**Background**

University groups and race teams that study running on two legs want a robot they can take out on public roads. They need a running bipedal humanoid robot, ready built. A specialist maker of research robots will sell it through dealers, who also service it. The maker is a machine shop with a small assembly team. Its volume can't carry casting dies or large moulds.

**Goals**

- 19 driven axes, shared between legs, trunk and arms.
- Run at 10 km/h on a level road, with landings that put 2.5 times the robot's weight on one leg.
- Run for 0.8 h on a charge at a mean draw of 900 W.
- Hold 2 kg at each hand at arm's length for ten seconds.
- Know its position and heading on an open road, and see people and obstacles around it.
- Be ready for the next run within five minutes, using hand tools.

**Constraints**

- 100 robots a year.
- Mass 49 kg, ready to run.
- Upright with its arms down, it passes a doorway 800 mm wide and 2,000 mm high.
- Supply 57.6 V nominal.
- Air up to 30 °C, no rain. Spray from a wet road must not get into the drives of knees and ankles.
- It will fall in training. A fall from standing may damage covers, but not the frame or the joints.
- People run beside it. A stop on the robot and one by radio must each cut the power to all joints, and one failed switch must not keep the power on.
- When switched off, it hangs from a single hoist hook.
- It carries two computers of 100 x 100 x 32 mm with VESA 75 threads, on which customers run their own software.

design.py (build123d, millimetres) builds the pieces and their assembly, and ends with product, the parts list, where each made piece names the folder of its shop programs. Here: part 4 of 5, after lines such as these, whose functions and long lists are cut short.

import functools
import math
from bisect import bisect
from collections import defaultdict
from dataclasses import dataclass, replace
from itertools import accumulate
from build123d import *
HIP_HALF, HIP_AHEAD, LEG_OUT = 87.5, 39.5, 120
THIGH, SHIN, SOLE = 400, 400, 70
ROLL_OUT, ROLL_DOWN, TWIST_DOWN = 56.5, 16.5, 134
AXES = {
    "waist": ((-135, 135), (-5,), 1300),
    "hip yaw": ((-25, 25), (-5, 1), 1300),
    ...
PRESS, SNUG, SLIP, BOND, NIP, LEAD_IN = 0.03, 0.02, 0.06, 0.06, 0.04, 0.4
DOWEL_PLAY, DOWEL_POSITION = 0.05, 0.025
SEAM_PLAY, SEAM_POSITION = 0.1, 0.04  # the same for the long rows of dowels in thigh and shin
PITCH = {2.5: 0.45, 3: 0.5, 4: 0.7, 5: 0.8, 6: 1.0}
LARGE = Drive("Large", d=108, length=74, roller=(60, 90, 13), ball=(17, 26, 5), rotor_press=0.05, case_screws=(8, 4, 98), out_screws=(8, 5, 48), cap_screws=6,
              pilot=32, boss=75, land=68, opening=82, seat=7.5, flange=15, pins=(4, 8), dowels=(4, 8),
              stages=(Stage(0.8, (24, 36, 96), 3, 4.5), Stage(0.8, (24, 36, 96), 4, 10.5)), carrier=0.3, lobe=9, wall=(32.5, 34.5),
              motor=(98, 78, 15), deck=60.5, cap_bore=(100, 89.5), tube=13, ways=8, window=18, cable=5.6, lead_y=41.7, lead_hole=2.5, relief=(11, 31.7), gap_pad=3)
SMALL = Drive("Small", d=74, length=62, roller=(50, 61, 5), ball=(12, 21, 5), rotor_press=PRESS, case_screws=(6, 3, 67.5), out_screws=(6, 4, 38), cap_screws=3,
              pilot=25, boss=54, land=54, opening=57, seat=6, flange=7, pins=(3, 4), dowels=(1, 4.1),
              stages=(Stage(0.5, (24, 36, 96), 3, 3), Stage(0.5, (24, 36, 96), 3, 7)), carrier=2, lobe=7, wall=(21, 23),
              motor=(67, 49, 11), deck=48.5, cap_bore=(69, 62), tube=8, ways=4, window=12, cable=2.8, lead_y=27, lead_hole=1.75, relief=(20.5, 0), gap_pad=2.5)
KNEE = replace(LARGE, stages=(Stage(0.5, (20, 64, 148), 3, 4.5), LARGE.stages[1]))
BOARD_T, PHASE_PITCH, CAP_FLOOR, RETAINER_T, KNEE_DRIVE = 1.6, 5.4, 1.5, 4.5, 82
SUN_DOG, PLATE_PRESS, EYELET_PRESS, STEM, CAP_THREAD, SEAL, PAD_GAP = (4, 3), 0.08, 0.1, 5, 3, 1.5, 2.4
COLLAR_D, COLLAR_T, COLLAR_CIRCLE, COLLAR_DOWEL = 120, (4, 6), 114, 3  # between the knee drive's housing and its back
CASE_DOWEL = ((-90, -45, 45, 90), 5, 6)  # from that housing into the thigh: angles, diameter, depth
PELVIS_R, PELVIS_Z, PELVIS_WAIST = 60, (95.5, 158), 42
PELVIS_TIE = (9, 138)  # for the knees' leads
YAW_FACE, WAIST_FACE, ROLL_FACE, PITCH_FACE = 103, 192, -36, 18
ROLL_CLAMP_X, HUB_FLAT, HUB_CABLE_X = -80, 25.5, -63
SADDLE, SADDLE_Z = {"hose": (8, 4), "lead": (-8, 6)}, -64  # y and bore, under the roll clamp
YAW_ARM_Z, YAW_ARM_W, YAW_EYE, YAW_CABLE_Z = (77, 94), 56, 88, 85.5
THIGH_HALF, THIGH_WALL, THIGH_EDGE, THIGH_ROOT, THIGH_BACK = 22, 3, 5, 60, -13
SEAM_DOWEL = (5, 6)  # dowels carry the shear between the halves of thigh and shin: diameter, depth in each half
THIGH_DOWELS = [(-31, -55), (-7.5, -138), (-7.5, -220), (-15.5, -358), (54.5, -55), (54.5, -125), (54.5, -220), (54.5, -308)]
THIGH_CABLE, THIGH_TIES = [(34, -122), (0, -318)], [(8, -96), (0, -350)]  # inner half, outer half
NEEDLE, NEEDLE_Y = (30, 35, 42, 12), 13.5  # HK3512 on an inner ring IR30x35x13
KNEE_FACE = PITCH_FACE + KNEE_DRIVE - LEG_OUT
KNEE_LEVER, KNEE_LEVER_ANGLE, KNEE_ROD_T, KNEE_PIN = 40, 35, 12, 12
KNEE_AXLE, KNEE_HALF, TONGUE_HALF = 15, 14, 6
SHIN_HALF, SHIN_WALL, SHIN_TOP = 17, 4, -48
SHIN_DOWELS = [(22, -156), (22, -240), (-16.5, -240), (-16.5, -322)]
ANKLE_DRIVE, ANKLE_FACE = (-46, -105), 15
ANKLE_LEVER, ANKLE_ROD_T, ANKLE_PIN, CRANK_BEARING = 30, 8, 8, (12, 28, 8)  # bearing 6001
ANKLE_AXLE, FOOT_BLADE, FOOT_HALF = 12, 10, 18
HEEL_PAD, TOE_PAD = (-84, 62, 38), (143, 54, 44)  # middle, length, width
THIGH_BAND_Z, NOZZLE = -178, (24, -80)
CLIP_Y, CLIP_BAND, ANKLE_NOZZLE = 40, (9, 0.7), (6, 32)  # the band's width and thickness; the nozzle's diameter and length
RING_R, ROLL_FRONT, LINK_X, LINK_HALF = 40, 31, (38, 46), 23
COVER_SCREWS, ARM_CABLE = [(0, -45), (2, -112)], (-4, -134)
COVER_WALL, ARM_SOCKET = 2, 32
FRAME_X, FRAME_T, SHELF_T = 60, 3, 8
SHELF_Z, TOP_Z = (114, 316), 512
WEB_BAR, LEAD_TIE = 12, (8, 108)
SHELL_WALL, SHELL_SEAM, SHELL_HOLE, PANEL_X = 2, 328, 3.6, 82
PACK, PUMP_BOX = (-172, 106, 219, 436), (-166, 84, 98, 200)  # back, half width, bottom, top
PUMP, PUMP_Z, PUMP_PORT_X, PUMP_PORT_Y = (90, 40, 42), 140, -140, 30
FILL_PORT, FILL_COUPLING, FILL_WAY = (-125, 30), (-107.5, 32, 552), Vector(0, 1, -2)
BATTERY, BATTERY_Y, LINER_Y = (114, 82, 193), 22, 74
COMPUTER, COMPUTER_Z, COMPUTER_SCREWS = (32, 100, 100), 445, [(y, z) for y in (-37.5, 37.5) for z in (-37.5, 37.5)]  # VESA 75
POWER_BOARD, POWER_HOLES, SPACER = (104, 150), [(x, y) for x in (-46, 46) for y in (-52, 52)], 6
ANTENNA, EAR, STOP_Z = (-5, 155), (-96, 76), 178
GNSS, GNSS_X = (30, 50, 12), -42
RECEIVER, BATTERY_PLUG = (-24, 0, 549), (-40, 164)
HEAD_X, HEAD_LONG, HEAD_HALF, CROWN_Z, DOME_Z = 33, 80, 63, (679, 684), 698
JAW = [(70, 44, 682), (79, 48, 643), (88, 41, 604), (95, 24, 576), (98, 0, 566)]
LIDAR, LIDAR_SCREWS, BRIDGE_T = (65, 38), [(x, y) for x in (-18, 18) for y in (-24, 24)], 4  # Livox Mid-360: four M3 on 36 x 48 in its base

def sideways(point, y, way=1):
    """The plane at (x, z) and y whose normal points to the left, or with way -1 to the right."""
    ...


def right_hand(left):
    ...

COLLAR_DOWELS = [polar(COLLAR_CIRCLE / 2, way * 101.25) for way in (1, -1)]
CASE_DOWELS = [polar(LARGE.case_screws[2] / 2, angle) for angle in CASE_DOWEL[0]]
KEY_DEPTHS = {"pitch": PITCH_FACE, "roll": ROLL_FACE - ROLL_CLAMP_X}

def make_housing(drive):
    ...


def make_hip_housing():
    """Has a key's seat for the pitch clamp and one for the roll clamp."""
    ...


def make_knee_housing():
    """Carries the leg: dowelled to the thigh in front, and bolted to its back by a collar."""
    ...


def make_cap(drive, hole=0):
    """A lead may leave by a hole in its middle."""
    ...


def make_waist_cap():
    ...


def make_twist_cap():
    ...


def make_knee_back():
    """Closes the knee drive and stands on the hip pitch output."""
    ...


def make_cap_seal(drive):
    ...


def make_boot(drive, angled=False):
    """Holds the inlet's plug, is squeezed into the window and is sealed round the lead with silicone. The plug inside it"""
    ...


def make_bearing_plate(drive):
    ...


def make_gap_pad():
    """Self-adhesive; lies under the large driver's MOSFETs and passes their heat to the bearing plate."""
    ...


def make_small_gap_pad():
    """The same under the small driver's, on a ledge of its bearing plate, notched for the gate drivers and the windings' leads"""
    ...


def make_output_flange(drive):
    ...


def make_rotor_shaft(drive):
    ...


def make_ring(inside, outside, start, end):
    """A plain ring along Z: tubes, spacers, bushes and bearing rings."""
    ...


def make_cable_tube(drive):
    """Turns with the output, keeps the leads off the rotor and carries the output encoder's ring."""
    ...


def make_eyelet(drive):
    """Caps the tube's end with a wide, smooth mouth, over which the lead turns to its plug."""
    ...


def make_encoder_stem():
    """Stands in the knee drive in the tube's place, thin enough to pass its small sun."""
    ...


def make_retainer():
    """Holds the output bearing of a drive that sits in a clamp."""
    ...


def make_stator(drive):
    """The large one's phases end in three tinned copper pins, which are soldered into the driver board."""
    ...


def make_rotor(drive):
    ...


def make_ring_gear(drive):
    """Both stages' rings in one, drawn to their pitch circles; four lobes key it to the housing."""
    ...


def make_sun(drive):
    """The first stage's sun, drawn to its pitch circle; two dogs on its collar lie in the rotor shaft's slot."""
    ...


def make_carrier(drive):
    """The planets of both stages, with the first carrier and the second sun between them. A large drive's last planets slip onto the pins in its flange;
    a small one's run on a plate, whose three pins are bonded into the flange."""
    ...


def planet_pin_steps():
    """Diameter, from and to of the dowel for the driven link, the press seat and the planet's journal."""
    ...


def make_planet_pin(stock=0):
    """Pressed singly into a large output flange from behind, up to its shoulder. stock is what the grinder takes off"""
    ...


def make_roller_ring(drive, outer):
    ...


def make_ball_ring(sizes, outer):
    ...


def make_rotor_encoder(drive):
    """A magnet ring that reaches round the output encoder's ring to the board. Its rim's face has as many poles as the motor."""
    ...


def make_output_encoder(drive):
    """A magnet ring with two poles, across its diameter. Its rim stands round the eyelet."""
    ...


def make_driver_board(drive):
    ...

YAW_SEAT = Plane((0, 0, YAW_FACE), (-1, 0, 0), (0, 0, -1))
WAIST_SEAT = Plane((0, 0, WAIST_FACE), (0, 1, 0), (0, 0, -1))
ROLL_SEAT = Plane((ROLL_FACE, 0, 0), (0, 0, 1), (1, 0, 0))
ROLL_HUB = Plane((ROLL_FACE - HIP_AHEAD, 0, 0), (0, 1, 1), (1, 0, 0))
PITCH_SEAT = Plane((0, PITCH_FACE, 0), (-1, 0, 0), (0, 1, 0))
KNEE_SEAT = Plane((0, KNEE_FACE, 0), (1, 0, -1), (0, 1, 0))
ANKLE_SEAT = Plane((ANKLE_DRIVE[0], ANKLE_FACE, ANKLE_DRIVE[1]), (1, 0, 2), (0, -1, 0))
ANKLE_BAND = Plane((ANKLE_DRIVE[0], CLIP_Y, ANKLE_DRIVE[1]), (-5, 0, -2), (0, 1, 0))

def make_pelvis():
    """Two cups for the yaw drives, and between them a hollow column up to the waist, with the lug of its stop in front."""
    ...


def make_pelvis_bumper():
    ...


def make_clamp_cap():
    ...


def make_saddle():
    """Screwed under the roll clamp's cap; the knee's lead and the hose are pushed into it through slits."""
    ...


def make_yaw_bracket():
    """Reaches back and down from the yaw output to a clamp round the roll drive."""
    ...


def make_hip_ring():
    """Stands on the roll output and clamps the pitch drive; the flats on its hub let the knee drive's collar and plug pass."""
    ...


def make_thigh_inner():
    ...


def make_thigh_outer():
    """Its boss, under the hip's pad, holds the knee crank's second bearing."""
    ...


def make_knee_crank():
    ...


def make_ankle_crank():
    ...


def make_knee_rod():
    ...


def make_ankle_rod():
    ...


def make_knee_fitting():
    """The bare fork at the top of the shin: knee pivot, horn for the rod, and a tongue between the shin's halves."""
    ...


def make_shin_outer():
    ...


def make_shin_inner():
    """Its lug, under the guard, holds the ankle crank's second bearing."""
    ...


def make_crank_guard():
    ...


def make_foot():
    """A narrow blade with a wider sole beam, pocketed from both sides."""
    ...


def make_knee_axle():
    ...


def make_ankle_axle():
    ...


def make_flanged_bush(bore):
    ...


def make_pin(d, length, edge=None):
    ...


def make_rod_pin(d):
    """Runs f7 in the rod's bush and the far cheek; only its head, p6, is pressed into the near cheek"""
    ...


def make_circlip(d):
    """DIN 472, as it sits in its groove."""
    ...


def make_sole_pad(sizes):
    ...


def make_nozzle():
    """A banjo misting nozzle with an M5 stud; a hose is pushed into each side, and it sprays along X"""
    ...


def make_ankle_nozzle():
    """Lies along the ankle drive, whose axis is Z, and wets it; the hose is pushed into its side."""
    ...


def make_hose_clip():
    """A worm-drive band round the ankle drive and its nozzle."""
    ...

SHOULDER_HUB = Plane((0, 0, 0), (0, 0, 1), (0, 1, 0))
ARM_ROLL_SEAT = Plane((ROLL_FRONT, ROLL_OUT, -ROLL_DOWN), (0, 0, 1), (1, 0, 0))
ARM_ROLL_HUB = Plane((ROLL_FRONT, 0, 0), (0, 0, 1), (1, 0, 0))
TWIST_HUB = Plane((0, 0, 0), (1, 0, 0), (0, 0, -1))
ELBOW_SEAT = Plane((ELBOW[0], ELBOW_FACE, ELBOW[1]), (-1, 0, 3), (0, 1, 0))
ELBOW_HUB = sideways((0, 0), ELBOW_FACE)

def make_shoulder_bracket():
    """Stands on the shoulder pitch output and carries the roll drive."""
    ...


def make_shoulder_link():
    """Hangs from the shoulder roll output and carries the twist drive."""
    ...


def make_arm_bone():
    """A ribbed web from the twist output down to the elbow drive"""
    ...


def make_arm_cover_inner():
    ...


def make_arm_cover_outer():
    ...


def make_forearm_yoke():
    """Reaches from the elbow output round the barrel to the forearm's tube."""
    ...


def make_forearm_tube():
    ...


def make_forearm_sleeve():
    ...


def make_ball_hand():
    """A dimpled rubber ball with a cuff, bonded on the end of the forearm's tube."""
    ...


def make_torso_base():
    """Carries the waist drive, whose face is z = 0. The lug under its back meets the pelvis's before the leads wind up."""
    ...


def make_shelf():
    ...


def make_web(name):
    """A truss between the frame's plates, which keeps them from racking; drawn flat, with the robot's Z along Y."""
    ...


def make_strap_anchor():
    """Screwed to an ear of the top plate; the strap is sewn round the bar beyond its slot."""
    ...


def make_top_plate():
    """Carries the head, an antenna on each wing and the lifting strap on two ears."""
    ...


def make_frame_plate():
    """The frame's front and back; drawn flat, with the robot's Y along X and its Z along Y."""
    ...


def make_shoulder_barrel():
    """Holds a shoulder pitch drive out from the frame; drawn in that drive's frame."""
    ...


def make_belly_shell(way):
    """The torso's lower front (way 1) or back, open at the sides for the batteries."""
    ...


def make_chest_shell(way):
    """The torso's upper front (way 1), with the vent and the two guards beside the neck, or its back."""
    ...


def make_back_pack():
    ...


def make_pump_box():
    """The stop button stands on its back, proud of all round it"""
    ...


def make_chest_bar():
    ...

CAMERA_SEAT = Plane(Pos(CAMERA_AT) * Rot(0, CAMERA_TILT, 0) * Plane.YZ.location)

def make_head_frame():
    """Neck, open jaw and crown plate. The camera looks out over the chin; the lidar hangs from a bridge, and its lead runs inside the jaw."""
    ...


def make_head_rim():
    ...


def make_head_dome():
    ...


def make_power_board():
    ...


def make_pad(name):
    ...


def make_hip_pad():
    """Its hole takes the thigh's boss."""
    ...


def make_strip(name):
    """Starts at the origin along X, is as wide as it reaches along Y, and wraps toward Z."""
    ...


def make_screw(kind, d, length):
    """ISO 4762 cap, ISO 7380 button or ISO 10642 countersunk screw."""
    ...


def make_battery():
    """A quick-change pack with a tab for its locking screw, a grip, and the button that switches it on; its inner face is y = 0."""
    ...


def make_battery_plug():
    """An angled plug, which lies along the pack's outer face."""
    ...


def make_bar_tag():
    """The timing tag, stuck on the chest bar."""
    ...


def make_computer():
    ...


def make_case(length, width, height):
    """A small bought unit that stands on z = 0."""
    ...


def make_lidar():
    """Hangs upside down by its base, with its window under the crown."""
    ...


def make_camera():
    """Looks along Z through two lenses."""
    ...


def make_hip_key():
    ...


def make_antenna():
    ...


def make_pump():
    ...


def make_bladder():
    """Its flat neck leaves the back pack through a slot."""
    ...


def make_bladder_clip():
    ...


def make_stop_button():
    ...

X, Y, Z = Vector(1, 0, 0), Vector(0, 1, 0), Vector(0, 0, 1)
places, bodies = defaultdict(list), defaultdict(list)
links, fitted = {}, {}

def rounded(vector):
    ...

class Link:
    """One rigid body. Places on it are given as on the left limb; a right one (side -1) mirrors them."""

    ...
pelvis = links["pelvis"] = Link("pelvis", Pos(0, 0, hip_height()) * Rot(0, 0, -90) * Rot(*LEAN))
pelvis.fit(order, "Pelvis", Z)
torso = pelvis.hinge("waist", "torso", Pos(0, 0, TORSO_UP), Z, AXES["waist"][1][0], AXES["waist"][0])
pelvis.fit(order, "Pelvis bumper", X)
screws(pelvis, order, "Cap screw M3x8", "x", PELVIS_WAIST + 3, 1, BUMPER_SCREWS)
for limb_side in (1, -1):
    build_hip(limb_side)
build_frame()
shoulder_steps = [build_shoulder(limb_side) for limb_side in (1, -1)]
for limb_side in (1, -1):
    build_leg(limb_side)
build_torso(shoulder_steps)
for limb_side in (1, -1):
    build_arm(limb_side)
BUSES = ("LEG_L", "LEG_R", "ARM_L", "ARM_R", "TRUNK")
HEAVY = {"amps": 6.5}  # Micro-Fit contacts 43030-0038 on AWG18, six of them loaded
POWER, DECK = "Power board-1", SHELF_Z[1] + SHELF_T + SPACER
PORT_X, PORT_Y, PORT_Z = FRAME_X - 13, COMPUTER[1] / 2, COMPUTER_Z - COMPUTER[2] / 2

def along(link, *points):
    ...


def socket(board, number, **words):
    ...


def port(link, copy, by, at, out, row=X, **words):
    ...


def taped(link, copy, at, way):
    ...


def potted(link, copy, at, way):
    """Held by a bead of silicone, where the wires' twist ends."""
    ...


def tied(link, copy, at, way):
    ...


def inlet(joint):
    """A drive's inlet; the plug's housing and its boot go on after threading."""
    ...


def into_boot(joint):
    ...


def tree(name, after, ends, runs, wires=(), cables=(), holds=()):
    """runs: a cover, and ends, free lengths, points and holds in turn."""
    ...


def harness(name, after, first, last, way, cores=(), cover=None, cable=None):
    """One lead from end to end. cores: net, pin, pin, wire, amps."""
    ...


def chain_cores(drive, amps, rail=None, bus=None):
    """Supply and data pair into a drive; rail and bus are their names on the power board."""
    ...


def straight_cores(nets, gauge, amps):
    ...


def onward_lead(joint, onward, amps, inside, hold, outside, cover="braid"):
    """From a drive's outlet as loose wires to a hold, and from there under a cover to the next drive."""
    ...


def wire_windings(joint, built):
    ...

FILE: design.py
def wire_hip(side):
    hand, number, tag = ("left", 3, "L") if side > 0 else ("right", 6, "R")
    trunk, hips = Link("torso", torso.frame, side), Link("pelvis", pelvis.frame, side)
    yaw, roll = links[f"{hand} hip yaw link"], links[f"{hand} hip roll link"]
    bracket, ring = (f"{piece}-{1 if side > 0 else 2}" for piece in ("Hip yaw bracket", "Hip ring"))
    harness(f"{hand} leg trunk", "@power deck", socket(POWER, number, **HEAVY), inlet(f"{hand} hip yaw"),
            [525, *along(trunk, (0, 14, DECK + 42), (0, 3, DECK + 10), (0, 3, 220), (0, 2.7, 95), (0, 2.7, 55)),
             *along(hips, (0, 2.7, 192), (-16, 4, 171), (-38, 6, 169), (-56, 12, 168), (-52, 28, 168))], chain_cores(LARGE, 17, f"HIP_{tag}", f"LEG_{tag}"))
    onward_lead(f"{hand} hip yaw", f"{hand} hip roll", 17, [180, *along(yaw, (-6, 0, 89), (-30, 0, YAW_CABLE_Z))],
                potted(yaw, bracket, (-78, 0, YAW_CABLE_Z - 3.6), -X), [60, *along(yaw, (-96, 0, 79))])
    onward_lead(f"{hand} hip roll", f"{hand} hip pitch", 17, [115, *along(roll, (HUB_CABLE_X - 3, -4, 0))],
                potted(roll, ring, (HUB_CABLE_X, -18, 0), -Y), [42], cover=None)


def wire_leg(side):
    hand, k, tag = ("left", 1, "L") if side > 0 else ("right", 2, "R")
    trunk, hips = Link("torso", torso.frame, side), Link("pelvis", pelvis.frame, side)
    yaw, roll, thigh, shin = (links[f"{hand} {name}"] for name in ("hip yaw link", "hip roll link", "thigh", "shin"))
    inner, outer = (f"{hand.title()} thigh {half}-1" for half in ("inner", "outer"))
    ((x0, z0), (x1, z1)), ((u0, v0), (u1, v1)), (tie_y, tie_z) = THIGH_CABLE, THIGH_TIES, LEAD_TIE
    saddle = fitted[f"{hand} hip roll"]["saddle"]
    in_saddle = {name: {"by": saddle, "at": yaw.point(ROLL_CLAMP_X, side * y, SADDLE_Z), "along": yaw.way(X)} for name, (y, _) in SADDLE.items()}

    # pins 5 and 10 of the power board's plug feed the ankle, whose data pair goes on from the knee's plug
    knee = [[net, f"a.{pin + (pin > 4)}", f"knee.{pin}", *wire] for net, pin, _, *wire in chain_cores(KNEE, 17, f"KNEE_{tag}", f"LEG_{tag}")]
    ankle = [[net, source, f"ankle.{pin}", *wire] for source, (net, pin, _, *wire) in zip(("a.5", "knee.4", "a.10", "knee.8"), chain_cores(SMALL, 4, f"ANKLE_{tag}"))]
    tree(f"{hand} knee lead", "@power deck", {"a": socket(POWER, 1 + 3 * k, **HEAVY), "knee": inlet(f"{hand} knee"), "ankle": inlet(f"{hand} ankle")},
         [("braid", ["a", 360, *along(trunk, (0, 26, DECK + 52), (-7, 5, DECK + 30), (-7, 4, DECK), (-14, 5, 230), (-40, tie_y, 160), (-64, tie_y, 140)),
                     tied(trunk, "Frame plate-2", (-FRAME_X - FRAME_T - 3.2, tie_y, tie_z), -Z) | {"after": "@back wall"},
                     320, *along(trunk, (-69, tie_y, 68), (-100, 12, 50)), *along(hips, (-140, 14, 200), (-115, 12, 168), (-60, PELVIS_TIE[0], 162)),
                     tied(hips, "Pelvis-1", (-PELVIS_WAIST - 3.2, *PELVIS_TIE), -Z),
                     135, *along(hips, (-50, 18, 112), (-62, 45, 104)), taped(yaw, f"Hip yaw bracket-{k}", (-84, -19, 82.7), Vector(-15, 0, -11)),
                     290, *along(yaw, (-150, -16, 45), (-182, -12, -10), (-150, -8, -58)), in_saddle["lead"],
                     440, *along(roll, (-40, -20, -118)), "fork"]),
          ("braid", ["fork", 134, *along(thigh, (36, -27, -92), (48, -38, -66), (44, -50, -48)), *into_boot(f"{hand} knee"), "knee"]),
          ("braid", ["fork", 145, *along(thigh, (x0 - 4, -32, z0 + 18), (x0, -20, z0 - 2), (26, -15, -146)), taped(thigh, inner, (4, THIGH_WALL - THIGH_HALF + 1.6, -205), -Z),
                     160, *along(thigh, (0, -4, -262), (1, 10, -295), (x1, 20, z1), (x1, 28, z1 - 14)), tied(thigh, outer, (u1, THIGH_HALF + 1.6, v1), -Z),
                     145, *along(thigh, (2, 36, -THIGH + 8)), *along(shin, (-12, 62, -34)), "ankle"])],
         knee + ankle, holds={"fork": tied(thigh, inner, (u0, -THIGH_HALF - 3.2, v0), X)})

    hose = {"kind": "PU hose 4x2.5 pink", "d": 4}
    nozzle = [port(thigh, f"Mist nozzle-{k}", "fitting", (NOZZLE[0] + 5 * way, -THIGH_HALF - 8, NOZZLE[1]), Vector(way, -0.25, -0.4), Z) for way in (-1, 1)]
    harness(f"{hand} mist hose", None, port(trunk, "Mist pump-1", "fitting", (PUMP_PORT_X, PUMP_PORT_Y, PUMP_Z - PUMP[1] / 2), -Z, after="Mist pump-1"), nozzle[0],
            [705, *along(trunk, (PUMP_PORT_X - 3, PUMP_PORT_Y, PUMP_BOX[2]), (-118, 30, 30), (-125, 36, -25)), *along(hips, (-215, 70, 115), (-262, 86, 45), (-225, 92, -40)),
             in_saddle["hose"], 445, *along(roll, (-40, -10, -112))], cable=hose)
    harness(f"{hand} ankle hose", None, nozzle[1],
            port(shin, f"Ankle nozzle-{k}", "fitting", ANKLE_BAND.from_local_coords(((SMALL.d + ANKLE_NOZZLE[0]) / 2, ANKLE_NOZZLE[0] / 2, -10)), ANKLE_BAND.y_dir, Y),
            [185, *along(thigh, (56, -46, -100), (66, -24, -160)), taped(thigh, f"Thigh band-{k}", (THIGH_ROOT + 4.1, 4, THIGH_BAND_Z - 46), -Z),
             110, taped(thigh, outer, (THIGH_ROOT + 2.1, 15, -330), -Z),
             225, *along(thigh, (54, 28, -THIGH + 20)), *along(shin, (20, 30, -10), (-20, 30, -52)),
             taped(shin, fitted[f"{hand} ankle"]["housing"], (ANKLE_DRIVE[0], CLIP_Y - 10, ANKLE_DRIVE[1] + SMALL.d / 2 + 2.1), -X), 80], cable=hose)


def wire_arm(side):
    hand, k, tag = ("left", 1, "L") if side > 0 else ("right", 2, "R")
    trunk = Link("torso", torso.frame, side)
    pitch, roll, arm = (links[f"{hand} {name}"] for name in ("shoulder", "shoulder link", "upper arm"))
    harness(f"{hand} arm trunk", f"@{hand} shoulder barrel", socket(POWER, 2 + 3 * k), inlet(f"{hand} shoulder pitch"),
            [200, *along(trunk, (0, 44, 420), (0, 50, 464), (0, 72, 474))], chain_cores(SMALL, 2, f"ARM_{tag}", f"ARM_{tag}"), "braid")
    onward_lead(f"{hand} shoulder pitch", f"{hand} shoulder roll", 1.5, [90, *along(pitch, (-4, 8, 5))],
                potted(pitch, f"{hand.title()} shoulder bracket-1", (-15, 8.6, 20), Vector(-3, 0, 4)), [90, *along(pitch, (-23, 18, 38), (-23, 44, 45))])
    onward_lead(f"{hand} shoulder roll", f"{hand} arm twist", 1, [115, *along(roll, (41, 0, -8))],
                potted(roll, f"Shoulder link-{k}", (LINK_X[0] + 3.6, 0, -45), -Z), [135, *along(roll, (48, -3, -71), (53, -22, -80), (50, -44, -80), (34, -53, -79))])
    x, z = ARM_CABLE
    onward_lead(f"{hand} arm twist", f"{hand} elbow", 0.5, [45], potted(roll, fitted[f"{hand} arm twist"]["cap"], (18, 22, SMALL.length + 2.4 - TWIST_DOWN), Vector(18, 22, 0)),
                [90, *along(roll, (40, 38, -72), (57, 22, -80)), taped(roll, f"Arm cuff-{k}", (56.4, 0, -98), Vector(0, -1, -1)),
                 290, *along(roll, (56, -46, -150), (30, -72, -205)), taped(arm, f"{hand.title()} arm cover inner-1", (x - 6, -35.4, z + 40), -Z), 85, *along(arm, (x, -36, z))], "spiral")
    x, z = BATTERY_PLUG
    plug = port(trunk, f"Battery-{k}", "XT60", (x, BATTERY_Y + BATTERY[1] + 6.5, z + 24), Z, drawn=f"Battery plug-{k}", after=f"Battery plug-{k}")
    harness(f"{hand} pack lead", "@power deck", plug, socket(POWER, k), [190, *along(trunk, (x, 116, 260), (x + 2, 128, 316), (x + 5, 116, DECK + 8))],
            straight_cores(f"GND PACK_{tag}", "AWG12 silicone", 25), "spiral")
    antenna = port(trunk, f"Satellite antenna-{k}", "lead", (ANTENNA[0] - 15, ANTENNA[1], TOP_Z + SHELF_T + 6), -X, Y, after=f"Satellite antenna-{k}")
    harness(f"{hand} antenna lead", "@head", antenna, port(trunk, "Satellite receiver-1", "SMA", (GNSS_X + 8, GNSS[1] / 2, TOP_Z - GNSS[2] / 2), Y, fitted_in_place=True),
            [155, *along(trunk, (-36, 142, 521), (-26, 122, 509), (-14, 102, TOP_Z - 3.5), (-26, 72, TOP_Z - 6))], cable={"kind": "coax RG178", "d": 1.8, "amps": 0.05})


def wire_head():
    navigation, inside = "Navigation computer-1", FRAME_X - COMPUTER[0]

    def computer(pins, y):
        return port(torso, navigation, f"JST GH {pins}", (inside, y, 470), -X, Z, fitted_in_place=True, after="@head")

    harness("lidar lead", "Lidar-1", port(torso, "Lidar-1", "lead", (36, LIDAR[0] / 2, 696), Y, pitch=1), computer(6, 18),
            [365, *along(torso, (52, 46, 697), (JAW[0][0] - 3, JAW[0][1], 692), *JAW[:-1], (86, 2, 565.5), (46, 2, 565.5), (HEAD_X - 2, 2, 550), (HEAD_X - 2, 2, TOP_Z), (10, 12, 488))],
            straight_cores("+12V_NAV TX+ TX- RX+ RX- GND", "AWG28 PTFE", 0.6), "twisted")
    camera = port(torso, "Depth camera-1", "lead", CAMERA_SEAT.from_local_coords((-18.5, 0, 0)), -CAMERA_SEAT.z_dir, CAMERA_SEAT.y_dir, pitch=1)
    harness("depth camera lead", "Depth camera-1", camera, computer(4, -18), [185, *along(torso, (44, -10, 598), (HEAD_X - 2, -3, 570), (HEAD_X - 2, -2, TOP_Z), (10, -12, 488))],
            straight_cores("+5V D- D+ GND", "AWG28 PTFE", 0.4), "braid")
    harness("satellite receiver lead", "@head", port(torso, "Satellite receiver-1", "JST GH 4", (GNSS_X + GNSS[0] / 2, 16, TOP_Z - GNSS[2] / 2), X, Y), computer(4, 36),
            [75, *along(torso, (-4, 22, 498), (6, 33, 476))], straight_cores("+5V D- D+ GND", "AWG28 PTFE", 0.3), "twisted")


def wire_torso():
    motion, navigation = "Motion computer-1", "Navigation computer-1"
    harness("waist lead", "@power deck", socket(POWER, 9, **HEAVY), inlet("waist"),
            [370, *along(torso, (10, -44, DECK + 50), (12, -12, DECK + 50), (7, 0, DECK + 8), (12, 6, 220), (12, 4, 130)), taped(torso, "Shelf-1", (10, 26, SHELF_Z[0] - 3), Y),
             110, *along(torso, (3, 62, 109), (0, 80, 95))], chain_cores(LARGE, 5, "WAIST", "TRUNK"), "braid")
    harness("inertial unit lead", "@power deck", socket(POWER, 13), port(torso, "Inertial unit-1", "JST GH 4", (39, 0, 129), -X, Y),
            [265, *along(torso, (-10, -9, DECK + 22), (3, -9, DECK), (8, -8, 280), (22, -6, 160))], straight_cores("+12V_AUX TRUNK_A TRUNK_B GND", "AWG28 PTFE", 0.1), "twisted")
    harness("pump lead", "@power deck", socket(POWER, 16), port(torso, "Mist pump-1", "JST XH 2", (PUMP_BOX[0] + COVER_WALL + PUMP[2], 8, PUMP_Z + 12), X, Y),
            [335, *along(torso, (-14, 44, DECK + 30), (-12, 14, DECK + 28), (-3, 10, DECK), (-24, 12, 250), (-60, 4, 186), (-PANEL_X, 4, 183))],
            straight_cores("+12V_AUX PUMP", "AWG24 silicone", 0.5), "twisted")
    harness("feed hose", None, port(torso, "Water bladder-1", "fitting", (PUMP_PORT_X, 0, PACK[2] + 20), -Z, after="Water bladder-1"),
            port(torso, "Mist pump-1", "fitting", (PUMP_PORT_X, 0, PUMP_Z + PUMP[1] / 2), Z, after="Mist pump-1"), [80], cable={"kind": "PU hose 6x4 black", "d": 6})
    harness("fill hose", None, port(torso, "Water bladder-1", "fitting", (*FILL_PORT, PACK[3] - 10), Z), port(torso, "Fill coupling-1", "fitting", FILL_COUPLING, FILL_WAY),
            [132, *along(torso, (-120, 46, 500))], cable={"kind": "PU hose 8x6 black", "d": 8})
    harness("motion supply", "@power deck", socket(POWER, 10), port(torso, motion, "Micro-Fit 2x1", (-PORT_X, PORT_Y, 412), Y),
            [135, *along(torso, (12, 70, 386), (-32, 76, 406))], straight_cores("+12V GND", "AWG20 silicone", 2.4), "twisted")
    harness("navigation supply", "@power deck", socket(POWER, 11), port(torso, navigation, "Micro-Fit 2x1", (PORT_X, -PORT_Y, 412), -Y),
            [85, *along(torso, (36, -74, 396))], straight_cores("+12V_NAV GND", "AWG20 silicone", 3), "twisted")
    buses = " ".join(f"{bus}_A {bus}_B" for bus in BUSES)
    harness("joint buses", "@power deck", socket(POWER, 12), port(torso, motion, "JST GH 15", (-PORT_X, 30, PORT_Z), -Z, Y),
            [115, *along(torso, (-12, 62, 366), (-38, 40, 370))], straight_cores(f"{buses} GND ENABLE MIST LIVE_L LIVE_R", "AWG28 PTFE", 0.05), "twisted")
    harness("network lead", "@power deck", port(torso, navigation, "JST GH 4", (PORT_X, -PORT_Y, 428), -Y), port(torso, motion, "JST GH 4", (-PORT_X, -PORT_Y, 428), -Y),
            [140, *along(torso, (30, -68, 426), (-30, -68, 426))], straight_cores("TX+ TX- RX+ RX-", "AWG28 PTFE", 0.05), "twisted")
    harness("stop button lead", "@power deck", socket(POWER, 14), port(torso, "Stop button-1", "solder", (PUMP_BOX[0] + 13, -8, STOP_Z), -Y, Z, pitch=2.5),
            [380, *along(torso, (-16, -50, DECK + 30), (-12, -16, DECK + 28), (-3, -10, DECK), (-24, -6, 250), (-60, -4, 186), (-PANEL_X, -4, 185), (-130, -30, 180))],
            straight_cores("+12V_AUX LOOP ENABLE RUN_B", "AWG26 PTFE", 0.05), "twisted")
    harness("stop receiver lead", "@head", socket(POWER, 15), port(torso, "Stop receiver-1", "JST GH 4", (RECEIVER[0] + 10, 0, RECEIVER[2]), -Z, Y),
            [240, *along(torso, (-10, -56, 385), (-14, -10, 460), (RECEIVER[0] + 10, 0, TOP_Z))], straight_cores("+12V_AUX LOOP RUN_A GND", "AWG26 PTFE", 0.05), "twisted")


for joint_name, built_drive in fitted.items():
    if built_drive["drive"] is SMALL:
        wire_windings(joint_name, built_drive)
for limb_side in (1, -1):
    wire_hip(limb_side)
    wire_leg(limb_side)
    wire_arm(limb_side)
wire_head()
wire_torso()


# ======== Product ========

ALLOY, STEEL, HARD, NYLON = "aluminium 7075-T6", "alloy steel 42CrMo4", "bearing steel 100Cr6", "PA12"
BARE, BLACK, DYED, FOAM = "aluminium", "#18181a anodised", "#19191b plastic", "#2b2c29 foam"
TIGHT = [0, 0.012]
LARGE_MOTOR = "frameless brushless servo motor 98 x 15, 58 V, 3.1 N m rated, 9.5 N m peak"
SMALL_MOTOR = "frameless brushless servo motor 67 x 11, 58 V, 0.85 N m rated, 2.6 N m peak"
LARGE_GEARS, KNEE_GEARS, SMALL_GEARS = (f"two-stage planetary reducer set {drive.gear} mm, {drive.ratio:g}:1, case-hardened" for drive in (LARGE, KNEE, SMALL))
LARGE_ROLLER, SMALL_ROLLER = "sealed crossed roller bearing RB6013 UU, 60 x 90 x 13", "sealed crossed roller bearing CRBT505, 50 x 61 x 5"


def copies(piece, shape):
    return [place * shape for place in places[piece]]


def made(folder, material, finish):
    return {"folder": folder, "material": material, "finish": finish}


def bought(name, finish, grams, material="steel", threads=()):
    return {"bought": name, "finish": finish, "material": material, "grams": grams} | ({"threads": threads} if threads else {})


def tapped(d, start, end, points, male=False):
    return [{"male": male, "d": d, "pitch": PITCH[d], "from": [x, y, start], "to": [x, y, end]} for x, y in points]


def close_fit(d, z, size, plane=Plane.XY, ra=0.8):
    return {"at": rounded(plane.from_local_coords((d / 2, 0, z))), "size": size, "ra": ra}


def register(drive, plane):
    return close_fit(drive.d + SLIP, -0.8, "JS8", plane, 1.6)


def pilot_fit(drive, plane):
    return close_fit(drive.pilot - SLIP, -0.6, "js8", plane, 1.6)


def pin_holes(points, z, plane=Plane.XY):
    return [{"at": rounded(plane.from_local_coords((x, y, z))), "size": "H7", "position": DOWEL_POSITION} for x, y in points]


def seam_fits(points, way):
    return [{"at": [x, way * SEAM_DOWEL[1] / 2, z], "size": "H7", "position": SEAM_POSITION} for x, z in points]


def large_hub(plane):
    return [pilot_fit(LARGE, plane), *pin_holes(LARGE.dowel_places, 2, plane)]


def close_sizes(drive):
    """The faces that locate a drive's bearings, motor, gears and cap, and the drive in its links."""
    (bore, outside, width), (front, back), (inner, outer, _), web = drive.roller, drive.journals, drive.ball, 0.8 - drive.plate[1]
    seat, journal = close_fit(outside + SNUG, -width / 2, "JS6"), close_fit(bore - SNUG, -width / 2, "js6")
    housing = {"datums": [[drive.d / 2 - 1, 0, 0], seat["at"]],
               "features": [seat, {"at": [outside / 2 - 1, 0, NIP - width], "place": 0.02}, close_fit(outer + SNUG, 3 - front, "JS6"), close_fit(drive.cap_bore[0], web, "H6"),
                            close_fit(drive.d, -3, "h7"), close_fit(drive.gear, 4 - drive.wall[0], "H7"), close_fit(drive.motor[0], -sum(drive.stack) / 2, "H7")]}
    flange = {"datums": [[bore / 2 - 1, 0, 0], journal["at"]],
              "features": [journal, {"at": [bore / 2 + 0.7, 0, NIP - width], "place": 0.02}, close_fit(drive.pilot, -1.2, "H7"), close_fit(drive.tube + BOND, -5, "JS8"),
                           *pin_holes(drive.pin_places, -4)]}
    plate = {"features": [close_fit(outer + SNUG, 2 - back, "JS6"), close_fit(drive.cap_bore[0] + PLATE_PRESS, web, "js6")]}
    shaft = {"features": [close_fit(inner, 1 - front, TIGHT), close_fit(inner + 2.5, -2 - front, "js6"), close_fit(inner, 2 - back, TIGHT)]}
    cap = {"features": [close_fit(SLIP - drive.cap_bore[0], 1 - drive.seam, "js7")]}
    sizes = {f"{drive.name} {piece}": limits for piece, limits in (("housing", housing), ("black housing", housing), ("output flange", flange),
                                                                   ("bearing plate", plate), ("rotor shaft", shaft), ("cap", cap), ("black cap", cap))}
    back = {"features": cap["features"] + large_hub(Plane.XY.offset(-KNEE_DRIVE)) + pin_holes(COLLAR_DOWELS, -KNEE.seam - 2)}
    knee = housing | {"features": housing["features"] + pin_holes(CASE_DOWELS, -3) + pin_holes(COLLAR_DOWELS, 2 - KNEE.seam)}
    return sizes | ({"Knee housing": knee, "Waist cap": cap, "Knee drive back": back} if drive is LARGE else {"Twist cap": cap})


def link_sizes():
    """The links' registers, pilots, clamps and bearing seats."""
    yaw_seats = [Plane(Pos(0, y) * YAW_SEAT.location) for y in (HIP_HALF, -HIP_HALF)]
    shared = {"Pelvis": [*large_hub(WAIST_SEAT), *[register(LARGE, seat) for seat in yaw_seats]],
              "Torso base": [register(LARGE, WAIST_SEAT.offset(WAIST_FACE))],
              "Hip yaw bracket": [*large_hub(YAW_SEAT), close_fit(LARGE.d, 11.5 - KEY_DEPTHS["roll"], "H8", ROLL_SEAT, 1.6)],
              "Hip ring": [*large_hub(ROLL_HUB), close_fit(LARGE.d, 11.5 - KEY_DEPTHS["pitch"], "H8", PITCH_SEAT, 1.6)],
              "Shoulder barrel": [register(SMALL, Plane.XY)], "Forearm yoke": [pilot_fit(SMALL, ELBOW_HUB)],
              "Shoulder link": [pilot_fit(SMALL, ARM_ROLL_HUB)]}
    shared |= {f"Pin {d}x{2 * d}": [close_fit(d - PRESS, d, "js6", ra=0.4), close_fit(d + SNUG, 1.75 * d, TIGHT)] for d in (KNEE_PIN, ANKLE_PIN)}
    shared["Planet pin"] = [close_fit(d, (low + high) / 2, "js6", ra=0.4) for d, low, high in planet_pin_steps()]
    handed = {"thigh inner": [register(LARGE, KNEE_SEAT), *pin_holes(CASE_DOWELS, 3, KNEE_SEAT), *seam_fits(THIGH_DOWELS, -1)],
              "thigh outer": [close_fit(NEEDLE[2] - PRESS, 5, "JS6", sideways((0, 0), NEEDLE_Y)), *seam_fits(THIGH_DOWELS, 1)],
              "knee crank": [*large_hub(Plane.XY), close_fit(NEEDLE[0] + SNUG, NEEDLE_Y - KNEE_FACE + 5, "js7", ra=1.6)],
              "ankle crank": [pilot_fit(SMALL, Plane.XY), close_fit(CRANK_BEARING[0], ANKLE_FACE + SHIN_HALF - 4, [0, 0.018], ra=1.6)],
              "shin outer": [register(SMALL, ANKLE_SEAT), *seam_fits(SHIN_DOWELS, 1)],
              "shin inner": [close_fit(CRANK_BEARING[1] + SNUG, 4, "JS7", sideways(ANKLE_DRIVE, -SHIN_HALF)), *seam_fits(SHIN_DOWELS, -1)],
              "shoulder bracket": [pilot_fit(SMALL, SHOULDER_HUB), register(SMALL, ARM_ROLL_SEAT)], "arm bone": [pilot_fit(SMALL, TWIST_HUB), register(SMALL, ELBOW_SEAT)]}
    for piece, fits in handed.items():
        shared |= {f"Left {piece}": fits, f"Right {piece}": [fit | {"at": [x, -y, z]} for fit in fits for x, y, z in [fit["at"]]]}
    return {piece: {"features": fits} for piece, fits in shared.items()}


# One side's angles from upright through a whole stride, in the order of AXES; the other side is half a stride behind.
PUSH_OFF, LANDING = ([axis[1][k] for axis in list(AXES.values())[1:]] for k in (0, 1))
GAIT = [PUSH_OFF, [-3, -6, 5, 100, 10, -44, 30, -10, -8], [-2, -4, -55, 118, -13, -26, 30, -8, -5], [0, -8, -112, 117, -27, -6, 30, -6, 0],
        LANDING, [0, -10, -102, 96, -48, -6, 30, -6, 0], [-2, -6, -46, 105, -49, -26, 30, -8, -5], [-3, -6, -11, 74, -27, -44, 30, -10, -8]]
WAIST_SWAY = [0, 2, 6, 11, 13, 11, 6, 2]


def stride(phase):
    move = {"waist": WAIST_SWAY[phase % len(GAIT)]}
    for k, hand in enumerate(("left", "right")):
        angles = GAIT[(phase + k * len(GAIT) // 2) % len(GAIT)]
        move |= {f"{hand} {name}": angle - AXES[name][1][k] for name, angle in zip(list(AXES)[1:], angles)}
    return {"move": move, "seconds": 0.35, "steady": True}


if __name__ == "__main__":
    assembly = Compound(children=[
        *copies("Large housing", make_hip_housing()),  # Large housing
        *copies("Large black housing", make_housing(LARGE)),  # Large black housing
        *copies("Large cap", make_cap(LARGE)),  # Large cap
        *copies("Large black cap", make_cap(LARGE)),  # Large black cap
        *copies("Large bearing plate", make_bearing_plate(LARGE)),  # Large bearing plate
        *copies("Large output flange", make_output_flange(LARGE)),  # Large output flange
        *copies("Large rotor shaft", make_rotor_shaft(LARGE)),  # Large rotor shaft
        *copies("Large cable tube", make_cable_tube(LARGE)),  # Large cable tube
        *copies("Large driver board", make_driver_board(LARGE)),  # Large driver board
        *copies("Large stator", make_stator(LARGE)),  # Large stator
        *copies("Large rotor", make_rotor(LARGE)),  # Large rotor
        *copies("Large ring gear", make_ring_gear(LARGE)),  # Large ring gear
        *copies("Large sun gear", make_sun(LARGE)),  # Large sun gear
        *copies("Large planet carrier", make_carrier(LARGE)),  # Large planet carrier
        *copies("Knee housing", make_knee_housing()),  # Knee housing
        *copies("Knee ring gear", make_ring_gear(KNEE)),  # Knee ring gear
        *copies("Knee sun gear", make_sun(KNEE)),  # Knee sun gear
        *copies("Knee planet carrier", make_carrier(KNEE)),  # Knee planet carrier
        *copies("Knee encoder stem", make_encoder_stem()),  # Knee encoder stem
        *copies("Knee output encoder ring", make_output_encoder(KNEE)),  # Knee output encoder ring
        *copies("Large output bearing outer", make_roller_ring(LARGE, outer=True)),  # Large output bearing outer
        *copies("Large rotor bearing outer", make_ball_ring(LARGE.ball, outer=True)),  # Large rotor bearing outer
        *copies("Large output bearing inner", make_roller_ring(LARGE, outer=False)),  # Large output bearing inner
        *copies("Large rotor bearing inner", make_ball_ring(LARGE.ball, outer=False)),  # Large rotor bearing inner
        *copies("Large rotor encoder ring", make_rotor_encoder(LARGE)),  # Large rotor encoder ring
        *copies("Large output encoder ring", make_output_encoder(LARGE)),  # Large output encoder ring
        *copies("Large eyelet", make_eyelet(LARGE)),  # Large eyelet
        *copies("Large cap seal", make_cap_seal(LARGE)),  # Large cap seal
        *copies("Large plug boot", make_boot(LARGE)),  # Large plug boot
        *copies("Small housing", make_housing(SMALL)),  # Small housing
        *copies("Small black housing", make_housing(SMALL)),  # Small black housing
        *copies("Small cap", make_cap(SMALL)),  # Small cap
        *copies("Small black cap", make_cap(SMALL)),  # Small black cap
        *copies("Small bearing plate", make_bearing_plate(SMALL)),  # Small bearing plate
        *copies("Small output flange", make_output_flange(SMALL)),  # Small output flange
        *copies("Small rotor shaft", make_rotor_shaft(SMALL)),  # Small rotor shaft
        *copies("Small cable tube", make_cable_tube(SMALL)),  # Small cable tube
        *copies("Small driver board", make_driver_board(SMALL)),  # Small driver board
        *copies("Small stator", make_stator(SMALL)),  # Small stator
        *copies("Small rotor", make_rotor(SMALL)),  # Small rotor
        *copies("Small ring gear", make_ring_gear(SMALL)),  # Small ring gear
        *copies("Small sun gear", make_sun(SMALL)),  # Small sun gear
        *copies("Small planet carrier", make_carrier(SMALL)),  # Small planet carrier
        *copies("Small output bearing outer", make_roller_ring(SMALL, outer=True)),  # Small output bearing outer
        *copies("Small rotor bearing outer", make_ball_ring(SMALL.ball, outer=True)),  # Small rotor bearing outer
        *copies("Small output bearing inner", make_roller_ring(SMALL, outer=False)),  # Small output bearing inner
        *copies("Small rotor bearing inner", make_ball_ring(SMALL.ball, outer=False)),  # Small rotor bearing inner
        *copies("Small rotor encoder ring", make_rotor_encoder(SMALL)),  # Small rotor encoder ring
        *copies("Small output encoder ring", make_output_encoder(SMALL)),  # Small output encoder ring
        *copies("Small eyelet", make_eyelet(SMALL)),  # Small eyelet
        *copies("Small cap seal", make_cap_seal(SMALL)),  # Small cap seal
        *copies("Small plug boot", make_boot(SMALL)),  # Small plug boot
        *copies("Waist cap", make_waist_cap()),  # Waist cap
        *copies("Twist cap", make_twist_cap()),  # Twist cap
        *copies("Angled plug boot", make_boot(LARGE, angled=True)),  # Angled plug boot
        *copies("Gap pad", make_gap_pad()),  # Gap pad
        *copies("Small gap pad", make_small_gap_pad()),  # Small gap pad

        *copies("Planet pin", make_planet_pin()),  # Planet pin
        *copies("Hip key", make_hip_key()),  # Hip key
        *copies("Knee drive back", make_knee_back()),  # Knee drive back
        *copies("Bearing retainer", make_retainer()),  # Bearing retainer
        *copies("Pelvis", make_pelvis()),  # Pelvis
        *copies("Hip yaw bracket", make_yaw_bracket()),  # Hip yaw bracket
        *copies("Hip ring", make_hip_ring()),  # Hip ring
        *copies("Clamp cap", make_clamp_cap()),  # Clamp cap
        *copies("Knee rod", make_knee_rod()),  # Knee rod
        *copies("Ankle rod", make_ankle_rod()),  # Ankle rod
        *copies("Foot", make_foot()),  # Foot
        *copies("Shoulder link", make_shoulder_link()),  # Shoulder link
        *copies("Forearm yoke", make_forearm_yoke()),  # Forearm yoke
        *copies("Torso base", make_torso_base()),  # Torso base
        *copies("Shelf", make_shelf()),  # Shelf
        *copies("Top plate", make_top_plate()),  # Top plate
        *copies("Frame plate", make_frame_plate()),  # Frame plate
        *copies("Shoulder barrel", make_shoulder_barrel()),  # Shoulder barrel
        *copies("Knee fitting", make_knee_fitting()),  # Knee fitting
        *copies("Left thigh inner", make_thigh_inner()),  # Left thigh inner
        *copies("Right thigh inner", right_hand(make_thigh_inner())),  # Right thigh inner
        *copies("Left thigh outer", make_thigh_outer()),  # Left thigh outer
        *copies("Right thigh outer", right_hand(make_thigh_outer())),  # Right thigh outer
        *copies("Left knee crank", make_knee_crank()),  # Left knee crank
        *copies("Right knee crank", right_hand(make_knee_crank())),  # Right knee crank
        *copies("Left shin outer", make_shin_outer()),  # Left shin outer
        *copies("Right shin outer", right_hand(make_shin_outer())),  # Right shin outer
        *copies("Left shin inner", make_shin_inner()),  # Left shin inner
        *copies("Right shin inner", right_hand(make_shin_inner())),  # Right shin inner
        *copies("Left ankle crank", make_ankle_crank()),  # Left ankle crank
        *copies("Right ankle crank", right_hand(make_ankle_crank())),  # Right ankle crank
        *copies("Left crank guard", make_crank_guard()),  # Left crank guard
        *copies("Right crank guard", right_hand(make_crank_guard())),  # Right crank guard
        *copies("Left shoulder bracket", make_shoulder_bracket()),  # Left shoulder bracket
        *copies("Right shoulder bracket", right_hand(make_shoulder_bracket())),  # Right shoulder bracket
        *copies("Left arm bone", make_arm_bone()),  # Left arm bone
        *copies("Right arm bone", right_hand(make_arm_bone())),  # Right arm bone
        *copies("Left arm cover inner", make_arm_cover_inner()),  # Left arm cover inner
        *copies("Right arm cover inner", right_hand(make_arm_cover_inner())),  # Right arm cover inner
        *copies("Left arm cover outer", make_arm_cover_outer()),  # Left arm cover outer
        *copies("Right arm cover outer", right_hand(make_arm_cover_outer())),  # Right arm cover outer
        *copies("Knee axle", make_knee_axle()),  # Knee axle
        *copies("Ankle axle", make_ankle_axle()),  # Ankle axle
        *copies("Forearm tube", make_forearm_tube()),  # Forearm tube
        *copies("Chest bar", make_chest_bar()),  # Chest bar
        *copies("Pelvis bumper", make_pelvis_bumper()),  # Pelvis bumper
        *copies("Belly shell", make_belly_shell(1)),  # Belly shell
        *copies("Lower back shell", make_belly_shell(-1)),  # Lower back shell
        *copies("Chest shell", make_chest_shell(1)),  # Chest shell
        *copies("Upper back shell", make_chest_shell(-1)),  # Upper back shell
        *copies("Back pack", make_back_pack()),  # Back pack
        *copies("Pump box", make_pump_box()),  # Pump box
        *copies("Head frame", make_head_frame()),  # Head frame
        *copies("Head dome", make_head_dome()),  # Head dome
        *copies("Head rim", make_head_rim()),  # Head rim
        *copies("Ball hand", make_ball_hand()),  # Ball hand
        *copies("Heel pad", make_sole_pad(HEEL_PAD)),  # Heel pad
        *copies("Toe pad", make_sole_pad(TOE_PAD)),  # Toe pad
        *copies("Hip pad", make_hip_pad()),  # Hip pad
        *copies("Hip crown pad", make_pad("Hip crown pad")),  # Hip crown pad
        *copies("Thigh pad", make_pad("Thigh pad")),  # Thigh pad
        *copies("Shoulder pad", make_pad("Shoulder pad")),  # Shoulder pad
        *copies("Elbow pad", make_pad("Elbow pad")),  # Elbow pad
        *copies("Chest pad", make_pad("Chest pad")),  # Chest pad
        *copies("Bib pad", make_pad("Bib pad")),  # Bib pad
        *copies("Race bib", make_pad("Race bib")),  # Race bib
        *copies("Hip wrap", make_strip("Hip wrap")),  # Hip wrap
        *copies("Shoulder wrap", make_strip("Shoulder wrap")),  # Shoulder wrap
        *copies("Arm wrap", make_strip("Arm wrap")),  # Arm wrap
        *copies("Thigh band", make_strip("Thigh band")),  # Thigh band
        *copies("Wrist band", make_strip("Wrist band")),  # Wrist band
        *copies("Lifting strap", make_strip("Lifting strap")),  # Lifting strap
        *copies("Pull loop", make_strip("Pull loop")),  # Pull loop
        *copies("Knee bush", make_flanged_bush(KNEE_AXLE)),  # Knee bush
        *copies("Ankle bush", make_flanged_bush(ANKLE_AXLE)),  # Ankle bush
        *copies("Knee rod bush", make_ring(KNEE_PIN + SNUG, KNEE_PIN + 2 + PRESS, -KNEE_ROD_T / 2, KNEE_ROD_T / 2)),  # Knee rod bush
        *copies("Ankle rod bush", make_ring(ANKLE_PIN + SNUG, ANKLE_PIN + 2 + PRESS, -ANKLE_ROD_T / 2, ANKLE_ROD_T / 2)),  # Ankle rod bush
        *copies("Pin 12x24", make_rod_pin(KNEE_PIN)),  # Pin 12x24
        *copies("Pin 8x16", make_rod_pin(ANKLE_PIN)),  # Pin 8x16
        *copies("Circlip 12", make_circlip(KNEE_PIN)),  # Circlip 12
        *copies("Circlip 8", make_circlip(ANKLE_PIN)),  # Circlip 8
        *copies("Needle bearing", make_ring(NEEDLE[1] + 0.04, NEEDLE[2], 0, NEEDLE[3])),  # Needle bearing
        *copies("Needle bearing ring", make_ring(*NEEDLE[:2], 0, NEEDLE[3] + 1)),  # Needle bearing ring
        *copies("Crank bearing outer", make_ball_ring(CRANK_BEARING, outer=True)),  # Crank bearing outer
        *copies("Crank bearing inner", make_ball_ring(CRANK_BEARING, outer=False)),  # Crank bearing inner
        *copies("Dowel 3x10", make_pin(COLLAR_DOWEL, 10)),  # Dowel 3x10
        *copies("Dowel 5x12", make_pin(CASE_DOWEL[1], 12)),  # Dowel 5x12
        *copies("Insert M4", make_ring(4, 5, 0, -8)),  # Insert M4
        *copies("Battery", make_battery()),  # Battery
        *copies("Motion computer", make_computer()),  # Motion computer
        *copies("Navigation computer", make_computer()),  # Navigation computer
        *copies("Inertial unit", make_case(20, 30, 12)),  # Inertial unit
        *copies("Stop receiver", make_case(36, 100, 12)),  # Stop receiver
        *copies("Depth camera", make_camera()),  # Depth camera
        *copies("Satellite receiver", make_case(*GNSS)),  # Satellite receiver
        *copies("Fill coupling", make_pin(12, 22)),  # Fill coupling
        *copies("Lidar", make_lidar()),  # Lidar
        *copies("Satellite antenna", make_antenna()),  # Satellite antenna
        *copies("Mist pump", make_pump()),  # Mist pump
        *copies("Water bladder", make_bladder()),  # Water bladder
        *copies("Bladder clip", make_bladder_clip()),  # Bladder clip
        *copies("Mist nozzle", make_nozzle()),  # Mist nozzle
        *copies("Ankle nozzle", make_ankle_nozzle()),  # Ankle nozzle
        *copies("Hose clip", make_hose_clip()),  # Hose clip
        *copies("Lead saddle", make_saddle()),  # Lead saddle
        *copies("Stop button", make_stop_button()),  # Stop button
        *copies("Stop button nut", make_ring(16, 22, 0, -4)),  # Stop button nut
        *copies("Board spacer", make_ring(3.2, 6, 0, SPACER)),  # Board spacer
        *copies("Power board", make_power_board()),  # Power board
        *copies("Nape pad", make_pad("Nape pad")),  # Nape pad
        *copies("Pack strap", make_pad("Pack strap")),  # Pack strap
        *copies("Arm cuff", make_strip("Arm cuff")),  # Arm cuff
        *copies("Battery plug", make_battery_plug()),  # Battery plug
        *copies("Timing tag", make_bar_tag()),  # Timing tag
        *copies("Left forearm sleeve", make_forearm_sleeve()),  # Left forearm sleeve
        *copies("Right forearm sleeve", right_hand(make_forearm_sleeve())),  # Right forearm sleeve
        *copies("Battery liner", make_pad("Battery liner")),  # Battery liner
        *copies("Strap anchor", make_strap_anchor()),  # Strap anchor
        *copies("Lower web", make_web("Lower web")),  # Lower web
        *copies("Upper web", make_web("Upper web")),  # Upper web
        *copies("Cap screw M2.5x6", make_screw("Cap", 2.5, 6)),  # Cap screw M2.5x6
        *copies("Cap screw M3x8", make_screw("Cap", 3, 8)),  # Cap screw M3x8
        *copies("Cap screw M3x10", make_screw("Cap", 3, 10)),  # Cap screw M3x10
        *copies("Cap screw M3x14", make_screw("Cap", 3, 14)),  # Cap screw M3x14
        *copies("Cap screw M3x25", make_screw("Cap", 3, 25)),  # Cap screw M3x25
        *copies("Cap screw M4x10", make_screw("Cap", 4, 10)),  # Cap screw M4x10
        *copies("Cap screw M4x16", make_screw("Cap", 4, 16)),  # Cap screw M4x16
        *copies("Cap screw M4x20", make_screw("Cap", 4, 20)),  # Cap screw M4x20
        *copies("Cap screw M5x12", make_screw("Cap", 5, 12)),  # Cap screw M5x12
        *copies("Cap screw M5x16", make_screw("Cap", 5, 16)),  # Cap screw M5x16
        *copies("Cap screw M6x25", make_screw("Cap", 6, 25)),  # Cap screw M6x25
        *copies("Button screw M5x12", make_screw("Button", 5, 12)),  # Button screw M5x12
        *copies("Flat screw M3x6", make_screw("Flat", 3, 6)),  # Flat screw M3x6
        *copies("Flat screw M3x8", make_screw("Flat", 3, 8)),  # Flat screw M3x8
        *copies("Flat screw M4x10", make_screw("Flat", 4, 10)),  # Flat screw M4x10
    ])

    product = {
        "name": "Running bipedal humanoid robot",
        "yearly": 100,
        "pieces": {
            "Large housing": made("hip_housing", ALLOY, BARE),
            "Large black housing": made("large_housing", ALLOY, BLACK),
            "Large cap": made("large_cap", ALLOY, BARE),
            "Large black cap": made("large_cap", ALLOY, BLACK),
            "Large bearing plate": made("large_bearing_plate", ALLOY, BARE),
            "Large output flange": made("large_output_flange", ALLOY, BARE),
            "Large rotor shaft": made("large_rotor_shaft", STEEL, "blackened steel"),
            "Large cable tube": made("large_cable_tube", "stainless steel 304", "stainless steel"),
            "Large driver board": made("large_driver_board", "FR4", "green plastic"),
            "Large stator": bought(LARGE_MOTOR, "copper", 370),
            "Large rotor": bought(LARGE_MOTOR, "steel", 140),
            "Large ring gear": bought(LARGE_GEARS, "steel", 132),
            "Large sun gear": bought(LARGE_GEARS, "steel", 6),
            "Large planet carrier": bought(LARGE_GEARS, "steel", 292),
            "Knee housing": made("knee_housing", ALLOY, BARE),
            "Knee ring gear": bought(KNEE_GEARS, "steel", 146),
            "Knee sun gear": bought(KNEE_GEARS, "steel", 4),
            "Knee planet carrier": bought(KNEE_GEARS, "steel", 302),
            "Knee encoder stem": made("knee_encoder_stem", "stainless steel 303", "stainless steel"),
            "Knee output encoder ring": bought("magnet ring for the absolute output encoder, 5 mm bore, NdFeB N48SH, diametral", "steel", 5.5, "neodymium"),
            "Large output bearing outer": bought(LARGE_ROLLER, "steel", 165),
            "Large rotor bearing outer": {"bought": "BEARING 6803"},
            "Large output bearing inner": bought(LARGE_ROLLER, "steel", 135),
            "Large rotor bearing inner": {"bought": "BEARING 6803"},
            "Large rotor encoder ring": bought("magnet ring for the rotor encoder, 17 mm bore, NdFeB N48SH on an aluminium hub, 20 poles", "steel", 7, "neodymium"),
            "Large output encoder ring": bought("magnet ring for the absolute output encoder, 13 mm bore, NdFeB N48SH, diametral", "steel", 4, "neodymium"),
            "Large eyelet": made("large_eyelet", "acetal (POM)", "white plastic"),
            "Large cap seal": {"bought": "ORING 97x1.5"},
            "Large plug boot": made("large_plug_boot", "silicone", "black rubber"),
            "Small housing": made("small_housing", ALLOY, BARE),
            "Small black housing": made("small_housing", ALLOY, BLACK),
            "Small cap": made("small_cap", ALLOY, BARE),
            "Small black cap": made("small_cap", ALLOY, BLACK),
            "Small bearing plate": made("small_bearing_plate", ALLOY, BARE),
            "Small output flange": made("small_output_flange", ALLOY, BARE),
            "Small rotor shaft": made("small_rotor_shaft", STEEL, "blackened steel"),
            "Small cable tube": made("small_cable_tube", "stainless steel 304", "stainless steel"),
            "Small driver board": made("small_driver_board", "FR4", "green plastic"),
            "Small stator": bought(SMALL_MOTOR, "copper", 150),
            "Small rotor": bought(SMALL_MOTOR, "steel", 52),
            "Small ring gear": bought(SMALL_GEARS, "steel", 60),
            "Small sun gear": bought(SMALL_GEARS, "steel", 2),
            "Small planet carrier": bought(SMALL_GEARS, "steel", 96),
            "Small output bearing outer": bought(SMALL_ROLLER, "steel", 17),
            "Small rotor bearing outer": {"bought": "BEARING 6801"},
            "Small output bearing inner": bought(SMALL_ROLLER, "steel", 15),
            "Small rotor bearing inner": {"bought": "BEARING 6801"},
            "Small rotor encoder ring": bought("magnet ring for the rotor encoder, 12 mm bore, NdFeB N48SH on an aluminium hub, 20 poles", "steel", 5.5, "neodymium"),
            "Small output encoder ring": bought("magnet ring for the absolute output encoder, 8 mm bore, NdFeB N48SH, diametral", "steel", 3, "neodymium"),
            "Small eyelet": made("small_eyelet", "acetal (POM)", "white plastic"),
            "Small cap seal": {"bought": "ORING 66x1.5"},
            "Small plug boot": made("small_plug_boot", "silicone", "black rubber"),
            "Waist cap": made("waist_cap", ALLOY, BLACK),
            "Twist cap": made("twist_cap", ALLOY, BLACK),
            "Angled plug boot": made("angled_plug_boot", "silicone", "black rubber"),
            "Gap pad": made("gap_pad", "silicone", "grey rubber"),
            "Small gap pad": made("small_gap_pad", "silicone", "grey rubber"),
            "Planet pin": made("planet_pin", HARD, "steel"),
            "Hip key": bought("parallel key DIN 6885 A 5 x 5 x 20", "steel", 3.7),
            "Knee drive back": made("knee_drive_back", ALLOY, BARE),
            "Bearing retainer": made("bearing_retainer", ALLOY, BARE),
            "Pelvis": made("pelvis", ALLOY, BLACK),
            "Hip yaw bracket": made("hip_yaw_bracket", ALLOY, BLACK),
            "Hip ring": made("hip_ring", ALLOY, BLACK),
            "Clamp cap": made("clamp_cap", ALLOY, BLACK),
            "Knee rod": made("knee_rod", STEEL, "blackened steel"),
            "Ankle rod": made("ankle_rod", ALLOY, BLACK),
            "Foot": made("foot", ALLOY, BLACK),
            "Shoulder link": made("shoulder_link", ALLOY, BLACK),
            "Forearm yoke": made("forearm_yoke", ALLOY, BLACK),
            "Torso base": made("torso_base", ALLOY, BLACK),
            "Shelf": made("shelf", ALLOY, BLACK),
            "Top plate": made("top_plate", ALLOY, BLACK),
            "Frame plate": made("frame_plate", ALLOY, BLACK),
            "Shoulder barrel": made("shoulder_barrel", ALLOY, BLACK),
            "Knee fitting": made("knee_fitting", ALLOY, BARE),
            "Left thigh inner": made("left_thigh_inner", ALLOY, BLACK),
            "Right thigh inner": made("right_thigh_inner", ALLOY, BLACK),
            "Left thigh outer": made("left_thigh_outer", ALLOY, BLACK),
            "Right thigh outer": made("right_thigh_outer", ALLOY, BLACK),
            "Left knee crank": made("left_knee_crank", ALLOY, BARE),
            "Right knee crank": made("right_knee_crank", ALLOY, BARE),
            "Left shin outer": made("left_shin_outer", ALLOY, BLACK),
            "Right shin outer": made("right_shin_outer", ALLOY, BLACK),
            "Left shin inner": made("left_shin_inner", ALLOY, BLACK),
            "Right shin inner": made("right_shin_inner", ALLOY, BLACK),
            "Left ankle crank": made("left_ankle_crank", ALLOY, BARE),
            "Right ankle crank": made("right_ankle_crank", ALLOY, BARE),
            "Left crank guard": made("left_crank_guard", ALLOY, BARE),
            "Right crank guard": made("right_crank_guard", ALLOY, BARE),
            "Left shoulder bracket": made("left_shoulder_bracket", ALLOY, BLACK),
            "Right shoulder bracket": made("right_shoulder_bracket", ALLOY, BLACK),
            "Left arm bone": made("left_arm_bone", ALLOY, BLACK),
            "Right arm bone": made("right_arm_bone", ALLOY, BLACK),
            "Left arm cover inner": made("left_arm_cover_inner", NYLON, DYED),
            "Right arm cover inner": made("right_arm_cover_inner", NYLON, DYED),
            "Left arm cover outer": made("left_arm_cover_outer", NYLON, DYED),
            "Right arm cover outer": made("right_arm_cover_outer", NYLON, DYED),
            "Knee axle": made("knee_axle", STEEL, "blackened steel"),
            "Ankle axle": made("ankle_axle", STEEL, "blackened steel"),
            "Forearm tube": made("forearm_tube", "aluminium 6061-T6", BARE),
